Subject: dosing station for transport crucibles

We run several aluminium casthouses and want sodium, lithium and carbides out of the metal while it is still in the transport crucible. We need a floor-mounted dosing station that serves two crucible places in turn, lowers two spinning rotors into the melt and feeds fluoride powder through them with argon. We will take four a year. Each treats forty crucibles a day for ten years, in heat, fume and dust.

The places lie opposite each other, each 2,845 mm from the centre of a floor pad 1.25 m square. The crucible's rim stands 2,170 mm above the floor, give or take 20. Its treatment slot is 1,600 x 400 mm, square to the radius, with its middle 180 mm to the right as seen from the pad. The slot must be covered during treatment and its fume led to our DN200 hose. The rotors must reach 0.9 m below the rim, and rise 3.2 m clear of the floor for the crucible truck. Our crane runs at 8.5 m.

Each rotor has its own 160 kg of powder, at 1.6 kg a litre, fed at up to 1.25 kg a minute. We must be able to top it up during treatment. Speeds are 750 rpm for the rotors, 100 mm/s vertically and 6 degrees a second between places. You have 400 V, 20 kW, and air and argon at 6 bar.

The station may weigh 6 t. No single failure in the lifting drive may let the load fall, and that drive must not push down on a crucible it has landed on. The emergency stop follows ISO 13850.

Build cost should stay under 150,000 dollars. The builder is a steel fabricator with a small machine shop. Its sheet table and press brake end at 2,500 mm, its mill can't take a metre-wide piece, and four a year pay for no special tooling.

**Design reasoning**

**What has to be carried**

I estimate the lifted structure at 1,855 kg. With 2 x 160 kg of powder that is 2,175 kg, or 21.3 kN. Its centre lies about 2.1 m from the slew axis, so the foot sees about 45 kNm. From 0.9 m below the lowest rim to 3.2 m above the floor, the rotors need 1,950 mm of stroke. They get 2,500 mm: 650 below and 1,850 above the height at which the arm is set out.

**1. A slewing column with a vertical slide**

- A gantry needs legs outside the 1.25 m pad. A column stands on it with a flange 1,070 mm square.
- A boom that tilts would be simpler than rails. At 2.5 m radius, though, its tip shifts 2.5 - √(2.5² - 1.25²) = 0.33 m over half the stroke. A 248 mm rotor head has only 76 mm each side in the slot. The arm therefore rises straight, on two size 45 rails.
- A counterweight would relieve the hoist but add about 1.9 t to a station of about 5 t. That breaks the 6 t limit, so there is none.

**2. A column that this shop can fold**

- The column is an 850 x 450 mm box of 8 mm S355. Six folded channels make three courses of 1,750 mm, the length the brake folds in this thickness.
- At the upper hatch, the weakest section, 45 kNm gives about 25 MPa with the arm raised (45e6 x 283 / 511e6). The walls behind the rails matter more.
- The arm's moment about the chains, 21.3 kN x 1.8 m, is held over a block spacing of 0.76 m. That puts about 25 kN on each of four blocks. Diaphragms 875 mm apart and 180 mm corner webs lead this force into the side walls. The stress there and the fatigue of the welds have yet to be worked out, before release.
- Roller blocks suit the load better than ball blocks. With twist I estimate 55 kN on the upper ones and a life of 1,150 km, both still to be tested.

**3. Seats cast instead of milled**

The slewing ring's seats are too wide for the mill, and sending them out costs money on every station. Both ring seats and the column's foot lie on 5 mm of epoxy chocking resin, and the arm's root on 3 mm. The rails are held to a gauge while resin sets round their feet. This choice follows from the cost aim.

**4. Turning between the places**

- A bought four-point ring carries the column. A 24-tooth pinion walks round its 171 fixed teeth.
- The drive is rated at 4 kNm at the column, and its 820 Nm gearbox allows 820 x 171/24 = 5.8 kNm. Bringing about 12,000 kgm² to 6 deg/s in 2 s takes about 0.6 kNm.
- The 4 Nm brake puts 4 x 186 = 744 Nm on that gearbox, within its rating.
- Cables rise through the ring's bore, so turning must end. A toggle inside the ring allows 182 degrees each way, which a fixed block could not.

**5. A hoist that can only pull**

- A lifting screw would need covers over 2.5 m of thread in fluoride dust, and would hang everything on one nut. Two 20B-1 chains at 95 kN each give a factor of 8.9 together and 4.5 singly.
- The sprocket's pitch radius is 101.5 mm, so the load needs 2.2 kNm of the gearbox's 8 kNm. At 100 mm/s it takes 2.1 kW of the motor's 4 kW.
- The 40 Nm brake puts 40 x 150 = 6,000 Nm on that gearbox, 2.7 times what the load needs. One of 55 Nm would put 8,250 Nm on it, more than its rating.
- The carriage hangs from two anchors on disc springs. If the arm lands, the anchors can sink 50 mm. A switch stops the hoist after 5 mm, so the drive doesn't push.
- A broken sprocket or shaft would free both chains. Four air-released rail brakes of 8 kN therefore hold 32 kN, 1.5 times the load.

**6. Powder above the rotors**

- Floor hoppers would save 3.1 kN of lift, but need long powder hoses that flex at every stroke. The 8.5 m headroom allows a gravity stack on the arm.
- Each line has an open hopper, a DN80 lock valve and a closed vessel, about 113 litres in all when level full. The hopper can be filled while the vessel is under pressure.
- A 40 mm screw with a 24 mm core and 20 mm grooves moves π/4 x (40² - 24²) x 20 = 16 ml, or 26 g, a turn. At 60 rpm that is 1.5 kg a minute.
- Argon is regulated to 0.8 bar. A metre of melt needs about 0.23 bar.

**7. Rotors driven on their own axis**

- A belt drive leaves the shaft's top free but puts belts in the dust. A hollow-shaft motor lets powder run straight down a 22 mm bore from a rotary union.
- The melt torque at 750 rpm, with a power number of 1, is about 55 Nm (2,350 x 12.5³ x 0.248⁵ / 78.5). The 5.5 kW six-pole motor gives 55 Nm, with no margin.
- The spindle runs in a pair of 7213 bearings and a floating 6211. One turned lantern centres motor and housing, whatever the welded plate does.
- Shafts are silicon carbide and heads graphite. A stainless can with purge air shields each housing.
- I estimate the first critical speed in the melt at 1,270 rpm, still to be tested.

**8. A cover that floats**

- A cover fixed to the arm would need an exact rim height. This lid hangs on four rods with 80 mm of float.
- It measures 1,800 x 530 mm, so it laps the slot by 100 mm at the ends and 65 mm at the sides.
- Its fume stub has 30 mm of play in a bell on the DN200 riser.
- A switch ends the lowering once the lid has floated 40 to 60 mm. A stop from full speed takes another 25 mm, which could use up the float. The controller therefore lowers the last 90 mm at 20 mm/s, where a stop takes 5 mm. If the switch fails, sleeves on the rods meet their bushes while the lid is still 10 mm below the heat cans.

**9. Lines to the arm**

Six cables and hoses hang in a loop in a duct beside the column. Valves, regulator and flow controllers sit in the arm, behind doors on one side and a removable panel on the other.

**Making, at four a year**

- Plates are laser- or plasma-cut. Dowelled joint flanges are drilled after welding, so weld shrinkage doesn't move their holes.
- Arm and head are welded from sawn hollow section and cut plate.
- Spindles, housings and carriers are turned, and bearing seats ground where needed.
- Hoppers, vessels and cans are rolled from cut sheet, 2 mm stainless steel, and welded. Spinning them would need formers, which four a year don't pay for.
- Ring, rails, gearmotors, chains, valves, cabinet and ceramics are bought.

**Assembly and service**

1. Weld the pedestal; bed the ring and turntable.
2. Weld the column lying flat, closing its back over the diaphragms and webs; bed the rails, then raise it.
3. Fit slew drive, hoist, idler, blocks, brakes and carriage; rivet the chains.
4. Bed the arm's root on the carriage and screw the arm on; then dowel and screw on the head.
5. Fit spindles, motors, dosers, valves and hoppers.
6. Hang the lid and screw in the rotors from below. Worn rotors come out the same way.

For hoist service, the arm hangs from two brackets on the column's top.

**Check against the brief**

- Places and pad: met, 2,845 mm and 1,070 mm square.
- Slot covered, fume to DN200: met in size. The open bell and the 42 mm gaps round the rotor shafts draw some false air.
- Depth: met, at least 1,010 mm below the rim.
- Truck clearance: met, 3,640 mm.
- Crane: met, 7,733 mm with the arm on its upper buffers.
- Powder: filling during treatment, met. The 160 kg a line is met: level full, the hopper holds 86 litres and the vessel 27, together 113 litres or 181 kg. A hopper 60 mm lower would hold π/4 x 5.16² x 0.6 = 12.5 litres less, which leaves 161 kg a line and nothing to spare. The spare 21 kg allows for the hollow round the heap that forms under the lock valve. The feed of 1.5 kg a minute assumes full grooves; to be tested.
- Speeds: lift and slew met by calculation, with 2.1 of 4 kW and 0.6 of 4 kNm. The moves take about 1.5 of the 36 minutes that forty crucibles a day allow for each. 750 rpm in the melt isn't shown: on a guessed power number the melt alone takes all of the motor's 55 Nm, and the seals add drag. That number must be measured before release, and a larger motor or smaller head fitted if the torque falls short.
- Power: met. Motors total 16.4 kW, about 19 kW at the supply. The loads are lower: 2 x 4.3 kW for the rotors, 2.1 for the hoist and 1.4 for the rest make 12.1 kW, or about 14 of the 20 kW at the supply.
- Mass: met. The first estimate was 4.4 t; the pieces add up to about 5.0 t.
- Lifting drive failure: 1.5 times the load is held by calculation. How far the arm falls before the rail brakes grip must be calculated too; a drop test must prove it.
- No push after landing: met by calculation, to be tested. Ramping down from 100 mm/s in 0.5 s takes 25 mm of the 45 mm left after the switch. The arm's weight can still rest on the crucible, and a ceramic shaft would not survive that. Guarding the shafts against that is missed: two switches at each place, one toward each end of the crucible's slot, must keep the rotors above the rim until the slot lies under them. They must trip before the slot is 76 mm off toward the pad or away from it. Where they stand, what they can see of a hot crucible and how they reach the safety relay has to be worked out.
- Ten years: 5 m x 40 x 3,650 = 730 km against the estimated 1,150 km; to be tested. That covers the guides only; chains, slewing ring and spindle bearings still need their own life sums.
- Heat, fume and dust: not shown. Shields, purged cans and rail scrapers are drawn, but the temperatures of bearings, seals and motors over the melt need working out.
- Emergency stop: met in height, 1,690 mm against the standard's 1,700, and in colour, as a yellow plate of 90 mm gives the red button its background. Its function is to be tested.
- Cost: not costed, so the 150,000 dollars stay open until bought parts are quoted and shop hours counted. Resin seats, folded courses, rolled hoppers and vessels, sawn sections and bought drives serve it; hand-ground edges work against it.

Open points: the union's internal bearings, some cable glands and the shaft gasket's room need confirming.

**Brittle shafts**

The crucible switches aren't in the model below yet, and they hold up its release.

design.py (build123d, millimetres) builds the pieces and their assembly, and ends with product, the parts list, where each made piece names the folder of its shop programs. Its other words: bodies: what moves as one, the first standing still; joins: how the copies of a body hold; joints: a tree, each at 0 in the pose drawn; after: joints that move first; holds_by: the pair that keeps a setting, or hand, or load; stops: copies that meet at the end of a range; couples: gears, screws, belts and cables; followers: pushed along until they touch; cables: drawn only; order: each copy with the way it comes from, and how far; show: about six seconds of the product at work; stands: false if it is held, hung or bolted down; mounted: what a wall, door or bench holds; pushed: stays until it is moved on; yearly: how many are made in a year; spec: the ratings, loads, sizes and flows of such a product; drives: what moves each axis; tools: tool points with their payload; tolerances: datums, sizes and fits that matter, by piece. Part 1 of 7:

FILE: design.py
"""Casthouse dosing station: a slewing column with a lifting arm, two powder dosers and two injection rotors."""

from math import acos, cos, degrees, pi, radians, sin, tan

from build123d import *


# ---------------------------------------------------------------- standard sizes
PITCH = {5: 0.8, 6: 1, 8: 1.25, 10: 1.5, 12: 1.75, 16: 2, 20: 2.5, 24: 3}  # ISO 261 coarse threads
CLEAR = {5: 5.5, 6: 6.6, 8: 9, 10: 11, 12: 13.5, 16: 17.5, 20: 22, 24: 26}  # ISO 273 clearance holes
WIDE_CLEAR = {8: 10}  # ISO 273 coarse
KEY_PLAY = 0.1  # a key slot that is pushed over its key is so much wider than the key's size
HEX_HEAD = {8: (13, 5.3), 10: (16, 6.4), 12: (18, 7.5), 16: (24, 10), 24: (36, 15)}  # ISO 4017: across flats, height
FF_D, FF_CIRCLE, FF_SPIGOT = 250, 215, 180  # IEC 60072 flange FF215
SENSOR_D, LARGE_GLAND_D, BUTTON_D = 18, 25, 22  # M18x1, M25x1.5, M22x1
PORT_PITCH, CHECK_D, UNION_D, BULKHEAD_D, OUTLET_D = 1.5, 12, 16, 20, 24  # ISO 9974 ports M12x1.5 to M24x1.5
PIPE_PITCH, PROBE_D, NIPPLE_D = 2.309, 33.2, 87.9  # ISO 228 threads G1 and G3
NUT = {12: (18, 10.8), 16: (24, 14.8), 20: (30, 18)}  # ISO 4032: across flats, height
DOWEL, DOWEL_IN = (12, 40), 15  # ISO 2338, two in each heavy joint; how far they enter the piece that is set on them
RESIN, ROOT_RESIN = 5, 3  # seats that are too large for the mill are cast true in epoxy chocking compound
EDGE_BREAK = 0.5  # x 45 deg, ISO 13715: ground on the cut edges that a hand meets, and left out of the solids
GRIP = 0.015  # interference of a bearing's ring in its seat, ISO 286 k5 and N7
SEAM_R = 2  # inside a welded corner of rolled sheet
WASHER = {5: (10, 5.3, 1), 8: (16, 8.4, 1.6), 10: (20, 10.5, 2), 12: (24, 13, 2.5), 24: (44, 25, 4)}  # ISO 7089: outside, bore, thickness
WELD_NUT, EARTH_LUG = (14, 6.5), (30, 2)  # DIN 929 M8; DIN 46234 ring terminal: length, thickness
SIDES = (-1, 1)

# ---------------------------------------------------------------- pedestal
GROUT = 50
FLANGE, FLANGE_T, FLANGE_R = 1070, 20, 30
PEDESTAL_BORE = 810
BOX_T, CORNER_R = 10, 45
BOX, BOX_H, NECK_H = 850, 450, 100
ANCHOR_LINE, ANCHOR_STEPS, LEVEL_Y, LEVEL_L = 490, (-260, -85, 85, 260), 400, 140
RIB_W, RIB_T, RIB_HOLE = 102, 12, 30
SIDE_RIB_YS, SIDE_RIB_HOLES = (-347, -157, 157, 347), (120, 330)
FACE_RIB_XS, FACE_RIB_HOLES = (-360, 0, 360), (95, 225, 355)
RING_PLATE_D, RING_PLATE_T = 1234, 30
HAND_HOLE_SCREWS, FLOOR_EARTH = (250, 330), (340, -340)
SERVICE_Y, INLET_ZS, BULKHEAD_ZS = 252, (190, 290), (280, 130)  # between the ribs of the access wall: power and signals, air and argon
INLETS = ((32, 50), (LARGE_GLAND_D, 28))  # thread and body of the power socket and the signal socket
BOX_Z = GROUT + FLANGE_T
MID_FLANGE_Z = BOX_Z + BOX_H
NECK_Z = MID_FLANGE_Z + FLANGE_T
RING_PLATE_Z = NECK_Z + NECK_H
RING_PLATE_TOP = RING_PLATE_Z + RING_PLATE_T
RING_Z = RING_PLATE_TOP + RESIN

# ---------------------------------------------------------------- slew
MODULE, RING_TEETH, PINION_TEETH, BACKLASH = 6, 171, 24, 0.3
RING_BORE, BALL_CIRCLE, RING_H, RING_STEP = 710, 882, 85, 15
OUTER_CIRCLE, INNER_CIRCLE, RING_SCREWS = 960, 770, 24
TABLE_D, TABLE_T, TABLE_BORE, GREASE_HOLE, GREASE_Y = 1244, 40, 400, 40, -490
LOBE_ANGLE, LOBE_R, LOBE_HALF, LOBE_SPREAD = 230, 712, 105, 17
SKIRT_T, SKIRT_H, SKIRT_STEPS, SKIRT_BEND = 3, 132, (3, 55, 108, 160), 20
LOBE_SCREWS = (-60, 60)
LOBE_FLOOR_W, LOBE_FLOOR_GAP = 346, 2
SLEW_DRIVE_TURN, DRIVE_HOLE = -65, 184
PINION_W, PINION_BORE, PINION_KEY, KEYWAY_R, PINION_DROP = 60, 40, (12, 3.3), 0.6, 55  # DIN 6885 key 12 x 8
PINION_PLATE_T = 6
STATIONS, SLEW_SENSOR_R, SLEW_SENSOR_TURN, FLAG_T, FLAG_TOP = (90, -90), 250, -7.5, 10, 112
STRIKER_R, STRIKER_D, STRIKER_L = 310, 35, 88
TOGGLE_R, TOGGLE, TOGGLE_TAIL, TOGGLE_BORE, TOGGLE_SWING = 190, (175, 50, 70), 30, STRIKER_D + 0.5, 26  # it meets a buffer when the column is 182 deg from the middle
STOP_BASE_T, STOP_LUG, STOP_ARM, STOP_NOTCH = 25, (48, 20), 105, 44
RING_TOP = RING_Z + RING_H
TABLE_Z = RING_TOP + RESIN
TOGGLE_Z = RING_PLATE_Z + STOP_BASE_T
RING_DOWEL_TURN = 180 / RING_SCREWS
TABLE_TOP = TABLE_Z + TABLE_T
PINION_R = MODULE * (RING_TEETH + PINION_TEETH) / 2
PINION_XY = (PINION_R * cos(radians(LOBE_ANGLE)), PINION_R * sin(radians(LOBE_ANGLE)))
PINION_Z = TABLE_TOP - PINION_DROP - PINION_W
RING_TURN = LOBE_ANGLE + 180 / RING_TEETH
SKIRT_ARC = 180 - LOBE_SPREAD
SLEW_SENSOR_XYS = [(side * SLEW_SENSOR_R * cos(radians(SLEW_SENSOR_TURN)), side * SLEW_SENSOR_R * sin(radians(SLEW_SENSOR_TURN))) for side in SIDES]
FLAG_ANGLES = [station + SLEW_SENSOR_TURN for station in STATIONS]

# ---------------------------------------------------------------- column
COLUMN_W, COLUMN_D = 850, 450
COURSE, COLUMN_T = 1750, 8  # three courses of the thickest plate that the brake folds at this length
FOOT_W, FOOT_D, FOOT_T, FOOT_CHAMFER, FOOT_WINDOW = 1030, 630, 30, 45, (700, 320)
FOOT_XYS = [(side * 483, y) for side in SIDES for y in (-185, 0, 185)] + [(x, side * 280) for side in SIDES for x in (-375, -185, 0, 185, 375)]
DIAPHRAGM_WINDOW, FOOT_EARTHS, FOOT_DOWEL_XYS = (700, 320), ((-60, -188), (60, -188)), ((483, -92), (-92, 280))
DIAPHRAGM_GAP = 1  # to each leg of the folded channels; the fillet weld bridges it
CORNER_WEB_W, CORNER_WEB_TILT = 180, 12  # from behind each rail pad's outer weld to the side wall
CAP_T, BED_W, BED_T = 15, 530, 40
BED_WINDOW, HOIST_DOWEL_XYS = (260, 240), ((-210, -145), (210, 50))  # under the hoist
BRACKET_X, BRACKET_T, BRACKET_H, BRACKET_BACK, BRACKET_KNEE, BRACKET_TIP = 385, 25, 195, -200, 290, 675
BRACKET_EYE, BRACKET_PIN = (-120, 100, 40), (600, 150, 25)
FACE = COLUMN_D / 2
FOOT_Z = TABLE_TOP + RESIN
FOOT_TOP = FOOT_Z + FOOT_T
COURSE_ZS = [FOOT_TOP + k * COURSE for k in range(3)]
DIAPHRAGM_ZS = [COURSE_ZS[1] + k * COURSE / 2 for k in range(4)]
CORNER_WEB_L = COURSE / 2 - COLUMN_T
CORNER_WEB_X = COLUMN_W / 2 - COLUMN_T - (CORNER_WEB_W * sin(radians(CORNER_WEB_TILT)) + COLUMN_T * cos(radians(CORNER_WEB_TILT))) / 2
CORNER_WEB_Y = FACE - COLUMN_T - (CORNER_WEB_W * cos(radians(CORNER_WEB_TILT)) + COLUMN_T * sin(radians(CORNER_WEB_TILT))) / 2
CAP_Z = FOOT_TOP + 3 * COURSE
BED_Z = CAP_Z + CAP_T
HATCH_T, HATCH_RIM = 3, 18
LOW_HATCH_Z, LOW_HATCH_SCREWS = 1265, (492, 496)
TOP_HATCH_Z, TOP_HATCH_SCREWS = 4872, (582, 270)
SPARE_HOLE, SPARE_X, SPARE_ZS, SPARE_XZ = 12, 297, (3735, 5945), (-155, 5850)
SIGN_W, SIGN_H, SIGN_T, SIGN_Z = 400, 140, 2, 5620
SLEW_GLAND, SWITCH_GLAND, HOIST_GLAND = (-215, 920), (-306, 3043), (-245, 5910)
ENTRY_W, ENTRY_D, ENTRY_H, ENTRY_T, ENTRY_FLANGE, ENTRY_SCREW_X, ENTRY_SCREW_ZS = 550, 215, 160, 2, 40, 298, (20, 140)
ENTRY_WINDOW = (440, 90)
DUCT_W, DUCT_BACK, DUCT_L, DUCT_T, DUCT_FLANGE, DUCT_Z = 235, -195, 1540, 2, 55, 3036
DUCT_SCREW_Y, DUCT_SCREW_ZS, DUCT_ACCESS = -160, (170, 770, 1370), 20
RISER_Y, LOOP_GLAND_ZS = -80, range(4790, 4991, 40)
DUCT_ZS = (DUCT_Z, DUCT_Z + DUCT_L)

# ---------------------------------------------------------------- cabinet
CABINET_W, CABINET_H, CABINET_D, CABINET_T, CABINET_DOOR, CABINET_Z = 800, 1200, 300, 2, 20, 1770
CABINET_TOP = CABINET_Z + CABINET_H
CABINET_MID = CABINET_Z + CABINET_H / 2
CABINET_SCREWS, GEAR_PLATE, GEAR_PLATE_SCREWS, GEAR_PLATE_OFF = (720, 1120), (690, 1060, 5), (650, 1020), 15
GEAR_Y = -FACE - CABINET_T - GEAR_PLATE_OFF - GEAR_PLATE[2]
LAMP_XY, CABINET_GLAND_XY = (-315, -430), (-306, -335)
SWITCH_Y, MAIN_SWITCH_Z, SWITCH_SCREWS, KEY_Y, KEY_Z = -410, 1870, (-42, 42), -300, 1820
STOP_BUTTON_Y, STOP_BUTTON_Z = -330, 1690  # on the entry box, within the 1700 of ISO 13850
BUTTON_PLATE_D, BUTTON_PLATE_T = 90, 1
DOOR_STUD = (340, 2280)
INVERTER_Z, LARGE_INVERTER, SMALL_INVERTER, RESISTOR = 2690, (100, 270, 165), (73, 180, 165), (50, 180, 60)
LARGE_INVERTER_XS, SMALL_INVERTER_XS, RESISTOR_X, TAB = (-280, -170, -60), (50, 135, 220), 300, 20
DIN_L, DIN_ZS, DIN_SCREW_X = 600, (2380, 2120), 285  # EN 60715 rail TS35 x 7.5
POWER_SUPPLY, CONTROLLER, SAFETY_RELAY, STARTER = (62, 124, 117), (190, 100, 75), (45, 100, 120), (45, 97, 92)  # width, height, depth
BREAKER = (54, 90, 70)
POWER_SUPPLY_X, CONTROLLER_X, SAFETY_RELAY_X, STARTER_X, BREAKER_X = -220, -60, 90, 180, 240
TERMINALS, TERMINALS_X, CONTACTOR, CONTACTOR_XS = (360, 62, 60), -70, (55, 114, 130), (142, 250)
VENT, VENT_Y, FAN_Z, VENT_Z = 177, -365, 2110, 2830
ENTRY_Z = CABINET_Z - ENTRY_H

# ---------------------------------------------------------------- lift
LIFT_DOWN, LIFT_UP = 650, 1850  # the working stroke
RAIL_X, RAIL_Z, RAIL_L = 352, 2480, 3550
RAIL_W, RAIL_H, RAIL_PITCH, RAIL_HOLES, RAIL_GRIP = 45, 38, 105, 34, 21  # size 45 profile rail, ISO 12090
BLOCK_W, BLOCK_L, BLOCK_H, BLOCK_SCREWS, BLOCK_SPAN = 86, 171, 70, (60, 80), 760  # size 45 long block, ISO 12090
PAD_W, PAD_T, RAIL_SHOULDER, BLOCK_THREAD = 60, 25, 3, 19
BRAKE_ZS, ENCODER_Z = (-220, 160), 20  # between the blocks, from the carriage's middle
CARRIAGE_W, CARRIAGE_H, CARRIAGE_T, CARRIAGE_Z = 800, 960, 24, 3650
CARRIAGE_WINDOWS = (((130, 500), (100, 80)), ((330, 170), (0, -320)))  # to the chain switches and to the anchors' nuts: size, middle
CHEEK_T, CHEEK_BACK, CHEEK_FRONT, CHEEK_SCREWS = 12, 255, 372, (-450, -310, 310, 450)
HOIST_AXIS_H, HOIST_FOOT_H, HOIST_SCREW_X, HOIST_SCREW_YS, HOIST_FRONT, HOIST_SHAFT = 315, 80, 200, (-105, 90), 150, 90
CHAIN_PITCH, SPROCKET_TEETH, CHAIN_LINKS, CHAIN_W, CHAIN_H, CHAIN_INNER = 31.75, 20, 290, 42, 26.4, 19.6  # ISO 606 chain 20B-1
TOOTH_W, ROLLER_SEAT = 18.5, 19.2  # ISO 606
CHAIN_YS, HUB_Y, HUB_L, SPROCKET_PLATE_T = (253, 299), 236, 80, 15
GUARD_R, GUARD_T, GUARD_FRONT, GUARD_FOOT, GUARD_SCREW_X, GUARD_SCREW_YS = 205, 2, 430, 50, 235, (172, 205)
IDLER_BEARING, SPACER_D, AXLE_HEAD, IDLER_COLLAR, AXLE_PLATE_T, AXLE_THREAD = (40, 80, 18), 50, 6, 12, 5, 34  # bearing 6208
IDLER_POST, IDLER_POST_X, IDLER_PLATE, IDLER_SCREW_Z = (40, 120), 165, (370, 290, 12), 45
IDLER_TRAVEL = (-10, 45)  # up for fitting, down for wear: more than a pitch, so that two links can then come out
JACK_LUG, JACK_GAP, JACK_L = (40, 20), 15, 100
IDLER_GUARD_R, IDLER_GUARD_GAP = 130, 3
ANCHOR, ANCHOR_X, ANCHOR_Z, ANCHOR_TOOTH, ANCHOR_SEATS = (50, 40, 190), -63, 115, 20, 7
ANCHOR_DROP = 50  # lost motion: the hoist stops within it when the arm is held, and so never pushes down
ANCHOR_ROD, ANCHOR_ROD_IN, ANCHOR_SPRING, THIN_NUT = 370, 35, (40, 20.4, 74), 10  # DIN 2093 discs, 81 free; ISO 4035 M20
LEDGE, LEDGE_NOSE, LEDGE_BORE, LEDGE_SCREW_X, LEDGE_SCREW_Z = (75, 90, 160), 23, 20.5, 37, 25
KEEPER, KEEPER_X, ANCHOR_GUIDE_X, KEEPER_SCREW_Z = (30, 90, 240), -130, -22.5, 50
CHAIN_SWITCH_Z, SWITCH_REACH = 90, 29  # it loses the anchor's top edge when the anchor has sunk by 5
LEDGE_DOWEL, LEDGE_DOWEL_Z = (16, 50), 60  # ISO 2338, in holes that are reamed through carriage and ledge once these are screwed together
BUFFER_W, BUFFER_D, BUFFER_H, BUFFER_STUD, BUFFER_X, SEAT_L, SEAT_T = 90, 45, 45, 35, 245, 125, 20
SEAT_RIB_T, LOW_RIB_H, TOP_RIB_H = 12, 200, 120
OVERRUN, SENSOR_GAP = 15, 4  # a limit switch trips so far beyond the working stroke, and its buffer stands as far again
LIFT_RANGE = (-LIFT_DOWN - 2 * OVERRUN, LIFT_UP + 2 * OVERRUN)
RAIL_Y = FACE + PAD_T + RESIN
CARRIAGE_Y = RAIL_Y + BLOCK_H
CARRIAGE_FRONT = CARRIAGE_Y + CARRIAGE_T
RAIL_HOLE_ZS = [RAIL_L / 2 + (k - (RAIL_HOLES - 1) / 2) * RAIL_PITCH for k in range(RAIL_HOLES)]
BLOCK_XZS = [(side * RAIL_X, level * BLOCK_SPAN / 2) for side in SIDES for level in SIDES]
BRAKE_XZS, ENCODER_XZ = [(side * RAIL_X, z) for side in SIDES for z in BRAKE_ZS], (-RAIL_X, ENCODER_Z)
HOIST_Z = BED_Z + BED_T + HOIST_AXIS_H
SPROCKET_R = CHAIN_PITCH / 2 / sin(pi / SPROCKET_TEETH)
CHAIN_SPAN = (CHAIN_LINKS - SPROCKET_TEETH) / 2 * CHAIN_PITCH
IDLER_Z = HOIST_Z - CHAIN_SPAN
SPACER_L = HUB_L - 2 * IDLER_BEARING[2]
IDLER_PLATE_Y = HUB_Y + HUB_L + IDLER_COLLAR
JACK_Y, JACK_Z = IDLER_PLATE_Y - JACK_LUG[0] / 2, IDLER_Z - IDLER_POST[1] / 2 - JACK_GAP - JACK_LUG[1]
ANCHOR_FOOT = CARRIAGE_Z + ANCHOR_Z - ANCHOR[2] / 2
LEDGE_Z = ANCHOR_FOOT - THIN_NUT - ANCHOR_DROP - LEDGE[2] / 2 - CARRIAGE_Z
SPRING_Z = CARRIAGE_Z + LEDGE_Z - LEDGE[2] / 2 - ANCHOR_SPRING[2]
LOW_BUFFER_Z = CARRIAGE_Z - CARRIAGE_H / 2 + LIFT_RANGE[0] - BUFFER_H
TOP_BUFFER_Z = CARRIAGE_Z + CARRIAGE_H / 2 + LIFT_RANGE[1] + BUFFER_H
BUFFER_Y = FACE + SEAT_L - BUFFER_D / 2
LIMIT_ZS = (LOW_BUFFER_Z + BUFFER_H + OVERRUN, TOP_BUFFER_Z - BUFFER_H - OVERRUN)

# ---------------------------------------------------------------- arm
ARM_W, ARM_H, ARM_Z, ARM_END, END_T = 640, 940, 3660, 2415, 20
TUBE_H, TUBE_W, TUBE_WALL, TUBE_R = 140, 80, 6, 10  # EN 10219 hollow section
ROOT_WINDOW, ROOT_SCREW_X, ROOT_SCREW_ZS, ROOT_NOTCH = (330, 640), 205, (-410, -140, 410), 30
ROOT_OUTER_SCREW = (275, 295)  # under each top chord: it holds the carriage flat beside the upper guide blocks
NOSE_WINDOW, NOSE_SCREW_X, NOSE_SCREW_ZS = (200, 640), 165, (-420, -140, 140, 420)
ARM_DOWEL_Z = 280
DECK_T, SHIELD_T, SHIELD_GAP, SHIELD_X, SHIELD_YS = 4, 2, 10, 200, (490, 1385, 2280)
STRUT_W, STRUT_T, STRUT_YS, PANEL_SCREW_Z = 40, 10, (493, 1345, 2197), 285
PANEL_T, PANEL_RECESS, PANEL_GAP = 3, 12, 2
DOOR_W, DOOR_H, DOOR_T, DOOR_GAP, DOOR_LAP = 815, 530, 2, 4, 22
HINGE_D, HINGE_L, HINGE_Z, HINGE_OFF = 14, 80, 205, 8
LATCH_ZS, LATCH_Y, LATCH_SCREW_YS = {-1: 175, 1: 225}, 47, (32, 62)
LUG_Y, LUG_Z, LUG_T, LUG_H, LUG_OUT, LUG_HOLE = 575, 4052, 20, 100, 85, 25
HOOD_Y, HOOD_D, HOOD_H, HOOD_T, HOOD_END = 355, 320, 82, 2, 665
LOOP_XS, LOOP_YS, HOLDER_Z, HOLDER_T = range(480, 631, 30), (180, 140) * 3, 4050, 8
ARM_EARTH_X, TONGUE_PLAY = 205, 0.6
DECK_INLET, DECK_SLOT = (40, 515, 150, 200), (0, 2320, 240, 40)  # x, y, width, length
BLOWER_XYZ, BLOWER_D, BLOWER_W, BLOWER_OUTLET_Y, BLOWER_SCREWS = (-170, 2030, 4410), 380, 85, 2165, (130, 110)
JUNCTION, JUNCTION_Y = (120, 400, 300), 900
GAS_Z, ARRESTER_Y, REGULATOR_Y, FLOW_YS, TERMINAL_Y, DEVICE_SCREW = 3600, 1220, 1480, (1640, 1780), 2000, 30
ROOT_Y = CARRIAGE_FRONT + ROOT_RESIN
CHORD_Y = ROOT_Y + END_T
NOSE_Y = ARM_END - END_T
CHORD_L = NOSE_Y - CHORD_Y
ARM_TOP, ARM_BOTTOM, ARM_SIDE = ARM_Z + ARM_H / 2, ARM_Z - ARM_H / 2, ARM_W / 2
BAY_W, BAY_H = ARM_W - 2 * TUBE_W, ARM_H - 2 * TUBE_H
DECK_TOP = ARM_TOP - TUBE_R
PANEL_X = ARM_SIDE - PANEL_RECESS - PANEL_T
PANEL_YS = (CHORD_Y + PANEL_GAP, NOSE_Y - TUBE_H - PANEL_GAP)
DOOR_X = -PANEL_X - PANEL_T - DOOR_T
DOOR_YS = [STRUT_YS[1] + side * (DOOR_W + DOOR_GAP) / 2 for side in SIDES]
HINGE_X, HINGE_YS = -PANEL_X - PANEL_T - HINGE_OFF, [y + side * (DOOR_W / 2 + HINGE_OFF) for y, side in zip(DOOR_YS, SIDES)]
TONGUE_X = DOOR_T + PANEL_T + STRUT_T + TONGUE_PLAY
DEVICE_YS = (JUNCTION_Y, ARRESTER_Y, REGULATOR_Y, *FLOW_YS, TERMINAL_Y)

# ---------------------------------------------------------------- head frame
ROTOR_X, ROTOR_Y, HOPPER_Y = 350, 2845, 2725
HEAD_FLANGE_W, NECK_W, NECK_T = 400, 250, 10
MAST_W, MAST_D, MAST_Y, MAST_Z, MAST_TOP = 100, 120, 2675, 3180, 5130
MAST_CAP, MAST_CAP_T, MAST_SLOT, GUSSET = (380, 160), 10, (50, 90), (65, 90)
BRACE_L, BRACE_W, BRACE_T, BRACE_Y, BRACE_SCREW_X, VALVE_LUG_X = 800, 40, 15, 2815, 75, 20
SETTING_HOLE = 14  # lets a doser be set 2 mm each way over its rotor
BEAM, BEAM_END, PLATFORM_ARM, PLATFORM_ARM_END = 100, 400, 60, 330
PLATFORM_W, PLATFORM_YS, PLATFORM_T, PLATFORM_Z = 220, (2405, 2790), 20, 4375
HANGER_D, HANGER_Y, HANGER_Z = 100, 2685, 3975
CONDUIT, CONDUIT_WALL, CONDUIT_Y, CONDUIT_ZS = 40, 3, 2690, (3850, 4265)
BEAM_COVER, BEAM_COVER_X, BEAM_COVER_SCREWS = (135, 80, 10), 135, (25, 95)
PLATFORM_GUSSET, PLATFORM_GUSSET_X = (100, 72), 325
HOSE_PLATE, HOSE_PLATE_Z, HOSE_PLATE_SCREW_X, HOSE_PLATE_SCREW_ZS = (236, 230, 3), 4255, 108, (-48, 19, 86)
UNION_GUARD_T, UNION_GUARD_Z, UNION_GUARD_H, UNION_GUARD_D, UNION_GUARD_LAP = 2, 3892, 190, 175, 20
ROTOR_PLATE_W, ROTOR_PLATE_D, ROTOR_PLATE_T, ROTOR_PLATE_R, ROTOR_PLATE_Z = 1000, 320, 25, 60, 3295
ROTOR_RIB_L, ROTOR_RIB_T, ROTOR_RIB_TOE = 215, 20, (280, 20)
STIFFENER, ROTOR_GUSSET_X, ROTOR_GUSSET_H = (880, 15, 80), 105, 180  # they keep the rotors' first critical speed well above 750 rpm
GUARD_SCREW_ZS = (HANGER_Z + 25, UNION_GUARD_Z + UNION_GUARD_H - 20)
NECK_Y = ARM_END + END_T
MAST_X = (NECK_W - MAST_W) / 2
ROTOR_PLATE_TOP = ROTOR_PLATE_Z + ROTOR_PLATE_T
STIFFENER_Y = MAST_Y + ROTOR_PLATE_D - STIFFENER[1]

# ---------------------------------------------------------------- rotor units
PAIR_BEARING, TOP_BEARING, SPINDLE_SEAL = (65, 120, 23), (55, 100, 21), (80, 100, 10)  # 7213, 6211, DIN 3760
HOUSING_D, HOUSING_L, HOUSING_SPIGOT, HOUSING_DEPTH, HOUSING_NECK = 168, 140, (90, 8), 124, 60
HOUSING_CIRCLE, SEAL_CAP_CIRCLE, SEAL_CAP_T, SEAL_CAP_SPIGOT = 138, 144, 20, 6
SPINDLE_L, SPINDLE_Z, FEED_BORE, QUILL, QUILL_KEY = 275, 3075, 22, (38, 72), (10, 52)  # DIN 6885 key 10 x 8
QUILL_GROOVE, TOMMY = (42.8, 4, 62), (10, 15, 34)  # for an O-ring 38 x 3: diameter, width, depth; for a pin spanner: diameter, depth, height
STUD_D, STUD_PITCH, STUD_L, LOCK_NUT = 56, 3, 50, (85, 12)  # M56x3, nut KM13
LANTERN_H, LANTERN_NECK, LANTERN_WEB, MOTOR_H, MOTOR_SHAFT_L = 40, 170, 20, 525, 80
GREASE_TURN, GREASE_Z, PURGE_TURN, PURGE_Z, PURGE_D = 115, 3250, 90, 3275, 10  # M6 and M10x1
SHAFT_GASKET_T, STUD_NECK = 2, (50, 8, 3)  # diameter, length and root radius of the neck behind each ceramic thread
COUPLING_L, COUPLING_D, COUPLING_NOSE, COUPLING_NECK, COUPLING_PILOT = 225, 128, 96, 90, 40
SHAFT_D, HEAD_D, HEAD_H, HEAD_RIM, HEAD_NECK, HEAD_Z = 80, 248, 155, 40, 100, 1790
NOTCHES, NOTCH_W, NOTCH_DEPTH, NOTCH_TURN = 8, 36, 20, 26
CAN_T, CAN_D, CAN_H, CAN_HOLE, CAN_Z, CAN_SCREW_Z = 2, 285, 300, 136, 2940, 3222
BAND_T, BAND_H, BAND_ANGLES = 5, 88, (30, 150, 270)
FEED_HOSE, FEED_HOSE_Z, TAIL_D, TAIL_L, TAIL_BORE = (28, 19, 150), 4166, 19.6, 26, 15
CLIP_W, CLIP_IN, TORQUE_PIN, TORQUE_PIN_Z = 9, 12, (8, 80), 4000
HOUSING_Z = ROTOR_PLATE_Z - HOUSING_L
PAIR_Z = HOUSING_Z + SEAL_CAP_SPIGOT
NUT_Z = PAIR_Z + 2 * PAIR_BEARING[2]
TOP_BEARING_Z = HOUSING_Z + HOUSING_DEPTH - TOP_BEARING[2] - 3
MOTOR_Z = ROTOR_PLATE_TOP + LANTERN_H
UNION_Z = MOTOR_Z + MOTOR_H + 20
COUPLING_Z = SPINDLE_Z + STUD_L - COUPLING_L
SHAFT_Z = HEAD_Z + HEAD_H
SHAFT_L = COUPLING_Z + COUPLING_PILOT - SHAFT_GASKET_T - SHAFT_Z

# ---------------------------------------------------------------- dosers
BASE_W, BASE_T, BASE_SCREW_X, BASE_SCREW_YS = 200, 15, 70, (2515, 2640)
TROUGH, TROUGH_Y, TROUGH_BORE, TROUGH_INLET = 90, 2610, 42, 50
CHAMBER_Z, CHAMBER_H, PORT_DEPTH = 4368, 135, 20
TEE_L, TEE_Z = 24, 20  # the hose union's branch to the vessel
AUGER_D, AUGER_CORE, AUGER_PITCH, AUGER_FLIGHT, AUGER_Y, AUGER_L, AUGER_TURNS = 40, 24, 26, 6, 2550, 280, 6
AUGER_BEARING, AUGER_SEAL, AUGER_HUB, AUGER_KEY = (30, 55, 13), (35, 55, 7), (16, 32), (5, 25)  # 6006, DIN 3760
CARRIER_D, CARRIER_L, CARRIER_SPIGOT, CARRIER_CIRCLE, CARRIER_SEAT = 88, 40, (62, 5), 76, 15
DOSER_DRIVE_Y = 2545
NOSE_D, NOSE_PILOT, FLAT_GASKET, SEAL_SPACER = 60, 4, (2.5, 2), (47, 8)  # a gasket free and squeezed; the spacer's bore and length
VESSEL_T, VESSEL_H, VESSEL_D, VESSEL_CONE = 2, 495, 285, 110
RIM_D, RIM_T, VESSEL_LID_T, BALANCE_X = 330, 10, 12, -125
GASKET_W, GASKET_FREE, GASKET_T = 10, 5, 4  # its width, and its thickness free and squeezed
CLAMP_GAP, CLAMP_LUG, CLAMP_SCREW_R, CLAMP_TURNS = 2, 16, 187, (90, 150)
NIPPLE_THREAD, VALVE_BORE, VALVE_L = 24, 78, 170  # DN80
NIPPLE_L, NIPPLE_COLLAR, NIPPLE_RELIEF = 44, (104, 18), (84, 4)
HOPPER_T, HOPPER_D, HOPPER_CONE, HOPPER_H, HOPPER_LIP = 2, 520, 375, 632, 8
ACTUATOR_D, ACTUATOR_YS, PILOT_Y, PILOT_Z = 186, (-100, -157, -165), -140, 102
BONNET_D, BONNET_L = 42, 16  # M42x1.5
SOCKET_D, SOCKET_L, SOCKET_ZS, SOCKET_OUT, SOCKET_BORE, SOCKET_THREAD = 45, 65, (4925, 5360), 170, 30.8, 24
BASE_Z = PLATFORM_Z + PLATFORM_T
TROUGH_Z = BASE_Z + BASE_T
AUGER_Z = TROUGH_Z + TROUGH / 2
TROUGH_L = ROTOR_Y - TROUGH / 2 - TROUGH_Y
AUGER_BEARING_Y = TROUGH_Y - CARRIER_L + CARRIER_SEAT
VESSEL_Z = TROUGH_Z + TROUGH
VESSEL_TOP = VESSEL_Z + VESSEL_H
VESSEL_LID_TOP = VESSEL_TOP + GASKET_T + VESSEL_LID_T
VALVE_Z = VESSEL_LID_TOP + NIPPLE_L - NIPPLE_THREAD + VALVE_L / 2
HOPPER_Z = VALVE_Z + VALVE_L / 2 + NIPPLE_L - NIPPLE_THREAD

# ---------------------------------------------------------------- outriggers, lid and fume pipe
OUTRIGGER_Y, OUTRIGGER_Z, OUTRIGGER_PLATE, OUTRIGGER_PAD = 2350, 3625, (170, 650, 15), (140, 640, 20)
OUTRIGGER_SCREW_Y, OUTRIGGER_SCREW_ZS, OUTRIGGER_STEP = 45, (-295, -70, 70, 295), 190
UPRIGHT_T, ROD_BEAM_Z, ROD_BEAM_END, BEAM_CAP_T = 15, 3490, 3110, 4
ROD_XS, ROD_SPAN, ROD_D, ROD_PLAY = (-670, 1030), 420, 28, 2
SLEEVE_D, SLEEVE_WALL, SLEEVE_LIFT, LID_TRAVEL = 35, 3, 5, 80
LID_TRIP, LID_BRACKET = 60, (40, 115, 8)
LID_SWITCH_GAP = 3  # to the rod stop, which sways 2 each way
FORK_W, FORK_SLOT, FORK_L, FORK_NECK = 32, (16, 32), 64, (26, 24)  # DIN 71752 G16 x 32
BUSH_D, BUSH_FLANGE, ROD_CAP, ROD_CAP_DEPTH = 40, (68, 12), (60, 48), 18
LID_XS, LID_W, LID_H, LID_R, LID_Z, LID_T, LID_RIM_T = (-720, 1080), 530, 60, 80, 2770, 6, 5
LINING_T, LINING_XS, LINING_Y, LINING_BOSS_D, LINING_WASHER = 40, (-560, 170, 620), 190, 20, (40, 3)
COLLAR_D, COLLAR_BORE, COLLAR_T, PLUG_D, PLUG_HOLE = 340, 165, 20, 200, 120
LID_BAR, LID_LUG, FORK_PIN_H, LIFTING_LUG_XY = (330, 55, 15), (60, 48, 15), 30, (-550, 2700)
FUME_X, FUME_Z, FUME_D, FUME_WALL, FUME_BEND, FUME_END, RISER_Z = 845, 4105, 220, 3, 203, 720, 3230  # DN200
STUB_D, STUB_T, STUB_H = 236, 2, 300
BELL_D, BELL_H = 300, 140
FUME_FLANGE_D, FUME_FLANGE_T, FUME_CIRCLE, SADDLE_YS, SADDLE_T = 300, 10, 268, (900, 2000), 12
OUTRIGGER_X = ARM_SIDE + OUTRIGGER_PAD[2]
OUTRIGGER_LS = [abs(x) - TUBE_W / 2 - UPRIGHT_T - OUTRIGGER_X - OUTRIGGER_PLATE[2] for x in ROD_XS]
ROD_BEAM_Y = OUTRIGGER_Y - TUBE_W / 2
ROD_XYS = [(x, ROTOR_Y + side * ROD_SPAN / 2) for x in ROD_XS for side in SIDES]
BUSH_TOP = ROD_BEAM_Z + TUBE_H / 2 + BUSH_FLANGE[1]
LID_TOP, LID_X, LID_L = LID_Z + LID_H, sum(LID_XS) / 2, LID_XS[1] - LID_XS[0]
LINING_Z = LID_TOP - LID_T - LINING_T
ROD_Z = LID_TOP + FORK_PIN_H + FORK_L
ROD_L = BUSH_TOP + ROD_CAP_DEPTH - ROD_Z
BUSH_L = TUBE_H + 6
SLEEVE_L = BUSH_TOP - BUSH_FLANGE[1] - BUSH_L - LID_TRAVEL - ROD_Z - SLEEVE_LIFT
FUME_PIPE_Y = ROTOR_Y - FUME_BEND - 2 * FUME_FLANGE_T
LID_SWITCH_Y, LID_SWITCH_Z = ROD_XYS[2][1] - ROD_CAP[0] / 2 - LID_SWITCH_GAP - SWITCH_REACH, BUSH_TOP + LID_TRIP + 20

CUT = Mode.SUBTRACT
LOW = (Align.CENTER, Align.CENTER, Align.MIN)
UP, DOWN, LEFT, RIGHT, FRONT, BACK = (0, 0, 1), (0, 0, -1), (-1, 0, 0), (1, 0, 0), (0, 1, 0), (0, -1, 0)  # FRONT is the arm's side


# ================================================================ patterns, sketches and features
def circle_of(d, count, start=0, centre=(0, 0)):
    return [(centre[0] + d / 2 * cos(a), centre[1] + d / 2 * sin(a)) for a in (radians(start + 360 * k / count) for k in range(count))]


def corners_of(size, centre=(0, 0)):
    return [(centre[0] + u * size[0] / 2, centre[1] + v * size[1] / 2) for u in SIDES for v in SIDES]


def polar(r, angle, z=0):
    return (r * cos(radians(angle)), r * sin(radians(angle)), z)


def at(point, way=UP):
    """The place whose z axis looks along way."""
    return Location(Plane(origin=point, z_dir=way))


def turned_to(point, angle):
    return Location(point, (0, 0, angle))


def block(xs, ys, zs, mode=Mode.ADD):
    """A box between two values on each axis."""
    with Locations((sum(xs) / 2, sum(ys) / 2, sum(zs) / 2)):
        Box(abs(xs[1] - xs[0]), abs(ys[1] - ys[0]), abs(zs[1] - zs[0]), mode=mode)


def boss(d, length, points=((0, 0, 0),), way=UP, mode=Mode.ADD):
    """A cylinder from each point along way."""
    with Locations(*[at(point, way) for point in points]):
        Cylinder(d / 2, length, align=LOW, mode=mode)


def drill(d, depth, points, way):
    boss(d, depth, points, way, CUT)


def tap(d, depth, points, way):
    """Blind threads, with the core hole two pitches deeper."""
    drill(d, depth, points, way)
    drill(round(d - PITCH[d] + 0.01, 1), depth + 2 * PITCH[d], points, way)


def holes(d, places):
    """Round holes in the open sketch."""
    with Locations(*places):
        Circle(d / 2, mode=CUT)


def window(size, r, centre=(0, 0)):
    with Locations(centre):
        RectangleRounded(*size, r, mode=CUT)


def outline(points, plane=Plane.XY):
    """A closed sketch through (u, v) points; a third number rounds that corner."""
    with BuildSketch() as sketch:
        with BuildLine():
            Polyline(*[point[:2] for point in points], close=True)
        make_face()
        for u, v, r in (point for point in points if len(point) == 3):
            fillet(sketch.vertices().sort_by_distance((u, v, 0))[0], r)
    face = sketch.face()
    return plane * (face if face.normal_at().Z > 0 else -face)


def half_section(steps):
    """The sketch of a round piece about Z, through (diameter, z) points."""
    return outline([(step[0] / 2, *step[1:]) for step in steps], Plane.XZ)


def folded(points, t, r, plane=Plane.XY):
    """The section of a folded sheet: one face runs through the points, the metal lies to its left; r is the inside radius, or one for each bend."""
    line = [Vector(*point) for point in points]
    ways = [(b - a).normalized() for a, b in zip(line, line[1:])]
    left = [Vector(-way.Y, way.X) for way in ways]
    near, far = [points[0]], [tuple(line[0] + left[0] * t)[:2]]
    for k, radius in enumerate(r if isinstance(r, tuple) else (r,) * (len(line) - 2)):
        inner = line[k + 1] + (left[k] + left[k + 1]) * (t / (1 + left[k].dot(left[k + 1])))
        turns_left = ways[k].cross(ways[k + 1]).Z > 0
        near.append((*points[k + 1], radius + t * turns_left))
        far.append((inner.X, inner.Y, radius + t * (not turns_left)))
    return outline(near + [points[-1], tuple(line[-1] + left[-1] * t)[:2]] + far[::-1], plane)


def channel(width, leg, t):
    """Half of a box section: the web lies at -Y, the legs end at y = 0."""
    return folded([(-width / 2, 0), (-width / 2, -leg), (width / 2, -leg), (width / 2, 0)], t, CORNER_R - t)


def hollow_section(width, height, plane=Plane.XY):
    with BuildSketch(plane) as sketch:
        RectangleRounded(width, height, TUBE_R)
        RectangleRounded(width - 2 * TUBE_WALL, height - 2 * TUBE_WALL, TUBE_R - TUBE_WALL, mode=CUT)
    return sketch.sketch


def gear(teeth):
    """An involute spur gear of 20 degrees, with a tooth on +X."""
    pitch_r = MODULE * teeth / 2
    base_r, tip_r, root_r = pitch_r * cos(radians(20)), pitch_r + MODULE, pitch_r - 1.25 * MODULE
    involute = lambda r: tan(acos(base_r / r)) - acos(base_r / r)
    half = lambda r: degrees((pi * MODULE / 2 - BACKLASH) / 2 / pitch_r + involute(pitch_r) - involute(max(r, base_r)))
    blend = MODULE / 3 * (root_r < base_r)
    start, count, foot = max(base_r, root_r), 6 if blend else 2, half(root_r) + degrees(blend / root_r)
    radii = [start + (tip_r - start) * (k / count) ** 1.5 for k in range(count + 1)]
    with BuildLine() as tooth:
        for side in SIDES:
            flank = [polar(r, side * half(r)) for r in radii]
            Spline(*flank) if count > 2 else ThreePointArc(*flank)
            if blend:
                TangentArc(flank[0], polar(root_r, side * foot), tangent=polar(-1, side * half(root_r)))
        ThreePointArc(*[polar(tip_r, k * half(tip_r)) for k in (-1, 0, 1)])
        ThreePointArc(polar(root_r, foot), polar(root_r, 180 / teeth), polar(root_r, 360 / teeth - foot))
    face = Face(Wire([edge.rotate(Axis.Z, 360 * k / teeth) for k in range(teeth) for edge in tooth.edges()]))
    return face if face.normal_at().Z > 0 else -face


def hexagon(across_flats, z=0):
    with BuildSketch(Plane.XY.offset(z)) as sketch:
        RegularPolygon(across_flats / 2, 6, major_radius=False)
    return sketch.sketch


def ring(outer, inner, length):
    with BuildPart() as part:
        with BuildSketch():
            Circle(outer / 2)
            Circle(inner / 2, mode=CUT)
        extrude(amount=length)
    return part.part


def round_piece(steps):
    with BuildPart() as part:
        revolve(half_section(steps))
    return part.part


# ================================================================ standard fasteners and bearings
def make_cap_screw(d, length):
    """ISO 4762."""
    with BuildPart() as screw:
        boss({5: 8.5, 6: 10, 8: 13, 10: 16}.get(d, 1.5 * d), d)
        boss(d, length, way=DOWN)
        extrude(hexagon({5: 4, 6: 5, 16: 14, 20: 17}.get(d, d - 2), d), -d / 2, mode=CUT)
    return screw.part


def make_hex_screw(d, length):
    """ISO 4017."""
    with BuildPart() as screw:
        extrude(hexagon(HEX_HEAD[d][0]), HEX_HEAD[d][1])
        boss(d, length, way=DOWN)
    return screw.part


def make_button_screw(d, length):
    """ISO 7380."""
    with BuildPart() as screw:
        revolve(half_section([(0, -length), (d, -length), (d, 0), (1.75 * d, 0), (1.75 * d, 0.15 * d), (0.9 * d, 0.55 * d), (0, 0.55 * d)]))
        extrude(hexagon(d - 2, 0.55 * d), -d / 3, mode=CUT)
    return screw.part


def make_nut(d, height=None):
    """ISO 4032, or ISO 4035 with a height of its own."""
    with BuildPart() as nut:
        extrude(hexagon(NUT[d][0]), height or NUT[d][1])
        Hole(d / 2)
    return nut.part


def make_stud(d, length):
    with BuildPart() as stud:
        boss(d, length, way=DOWN)
    return stud.part


def make_washer(d):
    return ring(*WASHER[d])


def make_weld_nut():
    with BuildPart() as nut:
        extrude(hexagon(WELD_NUT[0]), WELD_NUT[1])
        Hole(4)
    return nut.part


def make_dowel(d, length):
    end = 0.1 * d
    return round_piece([(0, 0), (d - 2 * end, 0), (d, end), (d, length - end), (d - 2 * end, length), (0, length)])


def make_earth_lug():
    """Its barrel looks along +X."""
    with BuildPart() as lug:
        boss(16, EARTH_LUG[1])
        block((0, 18), (-4, 4), (0, EARTH_LUG[1]))
        block((14, EARTH_LUG[0]), (-4, 4), (0, 8))
        drill(WASHER[8][1], EARTH_LUG[1], [(0, 0, 0)], UP)
    return lug.part


def make_edge_trim(size, r, t):
    """A rubber channel round an opening in a sheet that lies from z = 0 to t."""
    with BuildPart() as trim:
        for out, z, height in ((6, -1.5, 1.5), (0, 0, t), (6, t, 1.5)):
            with BuildSketch(Plane.XY.offset(z)):
                RectangleRounded(size[0] + 2 * out, size[1] + 2 * out, r + out)
                window((size[0] - 4, size[1] - 4), r - 2)
            extrude(amount=height)
    return trim.part


def raceway(bore, outside, width, play):
    """The line between a bearing's rings, with the row of balls as a rib"""
    d, rib = (bore + outside) / 2 - 2 * play, (outside - bore) / 5
    return [(d, 0), (d, width / 3 + play), (d + rib, width / 3 + play), (d + rib, 2 * width / 3 - play), (d, 2 * width / 3 - play), (d, width)]


def make_outer_ring(bore, outside, width):
    return round_piece([(outside, width), (outside, 0), *raceway(bore, outside, width, 0)])


def make_inner_ring(bore, outside, width):
    return round_piece([(bore, width), (bore, 0), *raceway(bore, outside, width, 0.05)])

def make_lip_seal(shaft, seat, width):
    """DIN 3760, drawn free: 0.3 over its seat and 0.6 under its shaft."""
    bore, outside = shaft - 0.6, seat + 0.3
    return round_piece([(bore, 0), (outside, 0), (outside, width), (outside - 4, width), (outside - 4, 2), (bore + 4, 2), (bore + 4, width - 1), (bore, width - 1)])


def make_gland(thread, bore):
    with BuildPart() as gland:
        extrude(hexagon(thread + 5), 5)
        boss(thread + 4, thread + 6)
        boss(thread, 8, way=DOWN)
        Hole(bore / 2)
    return gland.part


def make_slew_switch():
    """M18x1 barrel with an M12 plug; the face looks down on the station flags."""
    with BuildPart() as switch:
        boss(SENSOR_D, TABLE_TOP - RING_PLATE_Z - FLAG_TOP - SENSOR_GAP, way=DOWN)
        extrude(hexagon(24), 4)
        boss(12, 25)
    return switch.part


def make_lift_switch():
    """M18x1 barrel, screwed into the column's front; the face looks along +Z. Its moulded-on lead is drawn in through the same hole."""
    with BuildPart() as switch:
        boss(SENSOR_D, CARRIAGE_Y - FACE - SENSOR_GAP)
        boss(SENSOR_D, COLUMN_T, way=DOWN)
        extrude(hexagon(24), 4)
        boss(10, COLUMN_T + 25, way=DOWN)
    return switch.part


def make_barrel_switch():
    """M18x1 barrel with its lock nut and an M12 plug; the face looks along -Z"""
    with BuildPart() as switch:
        boss(SENSOR_D, SWITCH_REACH, way=DOWN)
        boss(SENSOR_D, 15)
        extrude(hexagon(24), 4)
        boss(12, 35)
    return switch.part


# ================================================================ pedestal
ANCHOR_XYS = [xy for side in SIDES for step in ANCHOR_STEPS for xy in ((side * ANCHOR_LINE, step), (step, side * ANCHOR_LINE))] + corners_of((2 * ANCHOR_LINE,) * 2)
LEVEL_XYS = corners_of((2 * ANCHOR_LINE, 2 * LEVEL_Y))
OUTER_DOWEL_XYS, INNER_DOWEL_XYS = (circle_of(d, 2, RING_DOWEL_TURN) for d in (OUTER_CIRCLE, INNER_CIRCLE))


def make_mid_flange():
    with BuildPart() as flange:
        with BuildSketch():
            RectangleRounded(FLANGE, FLANGE, FLANGE_R)
            Circle(PEDESTAL_BORE / 2, mode=CUT)
            holes(CLEAR[24], ANCHOR_XYS)
        extrude(amount=FLANGE_T)
    return flange.part


def make_floor_flange():
    with BuildPart() as flange:
        add(make_mid_flange())
        for d, places in ((24, LEVEL_XYS), (8, [FLOOR_EARTH])):
            with Locations(*places):
                Hole(d / 2)
    return flange.part


def make_pedestal_wall(height=BOX_H):
    with BuildPart() as wall:
        extrude(channel(BOX, BOX / 2, BOX_T), height)
    return wall.part


def make_access_wall():
    """The plant's services plug in from outside; the hand hole reaches their inner ends and the inner ring screws"""
    with BuildPart() as wall:
        add(make_pedestal_wall())
        with BuildSketch(Plane.XZ.offset(BOX / 2)):
            with Locations((0, BOX_H / 2)):
                RectangleRounded(HAND_HOLE_SCREWS[0] - 30, HAND_HOLE_SCREWS[1] - 30, 30)
        extrude(amount=-BOX_T, mode=CUT)
        drill(8, BOX_T, [(x, -BOX / 2, z) for x, z in corners_of(HAND_HOLE_SCREWS, (0, BOX_H / 2))], FRONT)
        for (d, _), z in zip(INLETS, INLET_ZS):
            drill(d, BOX_T, [(SERVICE_Y, -BOX / 2, z - BOX_Z)], FRONT)
        drill(BULKHEAD_D, BOX_T, [(-SERVICE_Y, -BOX / 2, z - BOX_Z) for z in BULKHEAD_ZS], FRONT)
    return wall.part


def make_access_cover():
    return hatch(HAND_HOLE_SCREWS)


def make_pedestal_neck():
    return make_pedestal_wall(NECK_H)


def make_side_rib(hole_zs=SIDE_RIB_HOLES):
    with BuildPart() as rib:
        with BuildSketch(Plane.XZ):
            Rectangle(RIB_W, BOX_H, align=Align.MIN)
            holes(RIB_HOLE, [(RIB_W / 2, z) for z in hole_zs])
        extrude(amount=RIB_T / 2, both=True)
    return rib.part


def make_face_rib():
    return make_side_rib(FACE_RIB_HOLES)


def make_ring_plate():
    with BuildPart() as plate:
        with BuildSketch():
            Circle(RING_PLATE_D / 2)
            Circle(PEDESTAL_BORE / 2, mode=CUT)
            holes(16, circle_of(OUTER_CIRCLE, RING_SCREWS))
            holes(DOWEL[0], OUTER_DOWEL_XYS)
        extrude(amount=RING_PLATE_T)
    return plate.part


def make_station_flag():
    """Stands inside the slewing ring, under the track of the slew switches"""
    inner, outer, root = SLEW_SENSOR_R - 20, SLEW_SENSOR_R + 20, PEDESTAL_BORE / 2 - 0.1
    with BuildPart() as flag:
        extrude(outline([(inner, 0), (root, 0), (root, 25), (outer, 25, 10), (outer, FLAG_TOP), (inner, FLAG_TOP)], Plane.XZ), FLAG_T / 2, both=True)
    return flag.part


def make_stop_base():
    """Carries the slew's end stop inside the ring; the notches let a key reach the inner ring screws"""
    right = [(TOGGLE_R - 40, 50), (TOGGLE_R + 10, 130), (TOGGLE_R + 90, 165), (PEDESTAL_BORE, 165)]
    with BuildPart() as base:
        with BuildSketch():
            add(outline(right + [(x, -y) for x, y in right[::-1]]))
            Circle(PEDESTAL_BORE / 2 - 0.1, mode=Mode.INTERSECT)
            holes(STOP_NOTCH, [polar(INNER_CIRCLE / 2 + 5, k * 360 / RING_SCREWS)[:2] for k in (-1, 0, 1)])
            holes(STRIKER_D, [(TOGGLE_R, 0)])
        extrude(amount=STOP_BASE_T)
    return base.part


def make_stop_lug():
    with BuildPart() as lug:
        block((-BUFFER_W / 2, BUFFER_W / 2), (-STOP_LUG[0] / 2, STOP_LUG[0] / 2), (-STOP_LUG[1], 0))
        Hole(CLEAR[12] / 2)
    return lug.part


def make_toggle_pin():
    top = STOP_BASE_T + TOGGLE[2] + 0.5
    with BuildPart() as pin:
        boss(STRIKER_D, top)
        tap(16, AXLE_THREAD, [(0, 0, top)], DOWN)
    return pin.part


def make_toggle():
    """The striker swings it against the far buffer, so that the column makes a full turn and no more"""
    with BuildPart() as toggle:
        block((-TOGGLE_TAIL, TOGGLE[0] - TOGGLE_TAIL), (-TOGGLE[1] / 2, TOGGLE[1] / 2), (0, TOGGLE[2]))
        Hole(TOGGLE_BORE / 2)
    return toggle.part


def make_striker():
    with BuildPart() as striker:
        boss(STRIKER_D, STRIKER_L, way=DOWN)
    return striker.part


def make_wall_socket(thread, body):
    """A circular connector that screws into a wall; its cable leaves through the stud."""
    with BuildPart() as socket:
        boss(thread, BOX_T, way=DOWN)
        extrude(hexagon(body + 4), 10)
        boss(body, 1.4 * body)
        drill(body - 8, body / 2, [(0, 0, 1.4 * body)], DOWN)
        drill(thread - 8, 15, [(0, 0, -BOX_T)], UP)
    return socket.part


def make_bulkhead_union():
    """A hose pushes into each end."""
    with BuildPart() as union:
        boss(BULKHEAD_D, BOX_T + 14, way=DOWN)
        extrude(hexagon(27), 8)
        boss(21, 24)
        Hole(4.5)
        drill(12, 16, [(0, 0, -BOX_T - 14), (0, 0, 8)], UP)
    return union.part


def make_hose_union():
    """Argon comes in at the top; the branch toward -X takes the vessel's balance line"""
    with BuildPart() as union:
        boss(UNION_D, 16, way=DOWN)
        extrude(hexagon(22), 10)
        boss(18, 30)
        boss(14, TEE_L, [(0, 0, TEE_Z)], LEFT)
        Hole(4)
        drill(6, TEE_L, [(0, 0, TEE_Z)], LEFT)
    return union.part


# ================================================================ slew
def make_ring_gear():
    """The slewing ring's fixed, toothed ring."""
    with BuildPart() as outer:
        extrude(gear(RING_TEETH), RING_H - RING_STEP)
        revolve(half_section([(0, 0), (BALL_CIRCLE, 0), (BALL_CIRCLE, 30), (BALL_CIRCLE + 30, 45), (BALL_CIRCLE, 60), (BALL_CIRCLE, RING_H), (0, RING_H)]), mode=CUT)
        with Locations(*circle_of(OUTER_CIRCLE, RING_SCREWS, -RING_TURN)):
            Hole(CLEAR[16] / 2)
        drill(DOWEL[0], DOWEL_IN + 2, circle_of(OUTER_CIRCLE, 2, RING_DOWEL_TURN - RING_TURN), UP)
    return outer.part


def make_ring_race():
    """The slewing ring's turning ring, with its balls."""
    race = BALL_CIRCLE - 0.1
    with BuildPart() as inner:
        revolve(half_section([(RING_BORE, RING_STEP), (race, RING_STEP), (race, 30), (race + 30, 45), (race, 60), (race, RING_H), (RING_BORE, RING_H)]))
        with Locations(*circle_of(INNER_CIRCLE, RING_SCREWS)):
            Hole(CLEAR[16] / 2)
        drill(DOWEL[0], DOWEL_IN + 2, [(*xy, RING_H) for xy in INNER_DOWEL_XYS], DOWN)
    return inner.part


def make_ring_bed(outside, bore, circle):
    """Sets while the ring lies level and unstrained on its waxed face; the screws are tightened afterwards"""
    with BuildPart() as bed:
        with BuildSketch():
            Circle(outside / 2)
            Circle(bore / 2, mode=CUT)
            holes(CLEAR[16], circle_of(circle, RING_SCREWS))
            holes(DOWEL[0], circle_of(circle, 2, RING_DOWEL_TURN))
        extrude(amount=RESIN)
    return bed.part


DRIVE_SCREW_XYS = circle_of(FF_CIRCLE, 4, 45 + SLEW_DRIVE_TURN, PINION_XY)
SKIRT_STARTS = (LOBE_ANGLE + LOBE_SPREAD, LOBE_ANGLE + 180)
SKIRT_SCREW_Z = TABLE_Z + TABLE_T / 2
LOBE_CORNERS = [polar(TABLE_D / 2, -LOBE_SPREAD)[:2], (LOBE_R, -LOBE_HALF), (LOBE_R, LOBE_HALF), polar(TABLE_D / 2, LOBE_SPREAD)[:2]]
SKIRT_ANGLES = [start + step for start in SKIRT_STARTS for step in SKIRT_STEPS]
LOBE_SCREW_XYS = [tuple(Vector(LOBE_R, y).rotate(Axis.Z, LOBE_ANGLE))[:2] for y in LOBE_SCREWS]
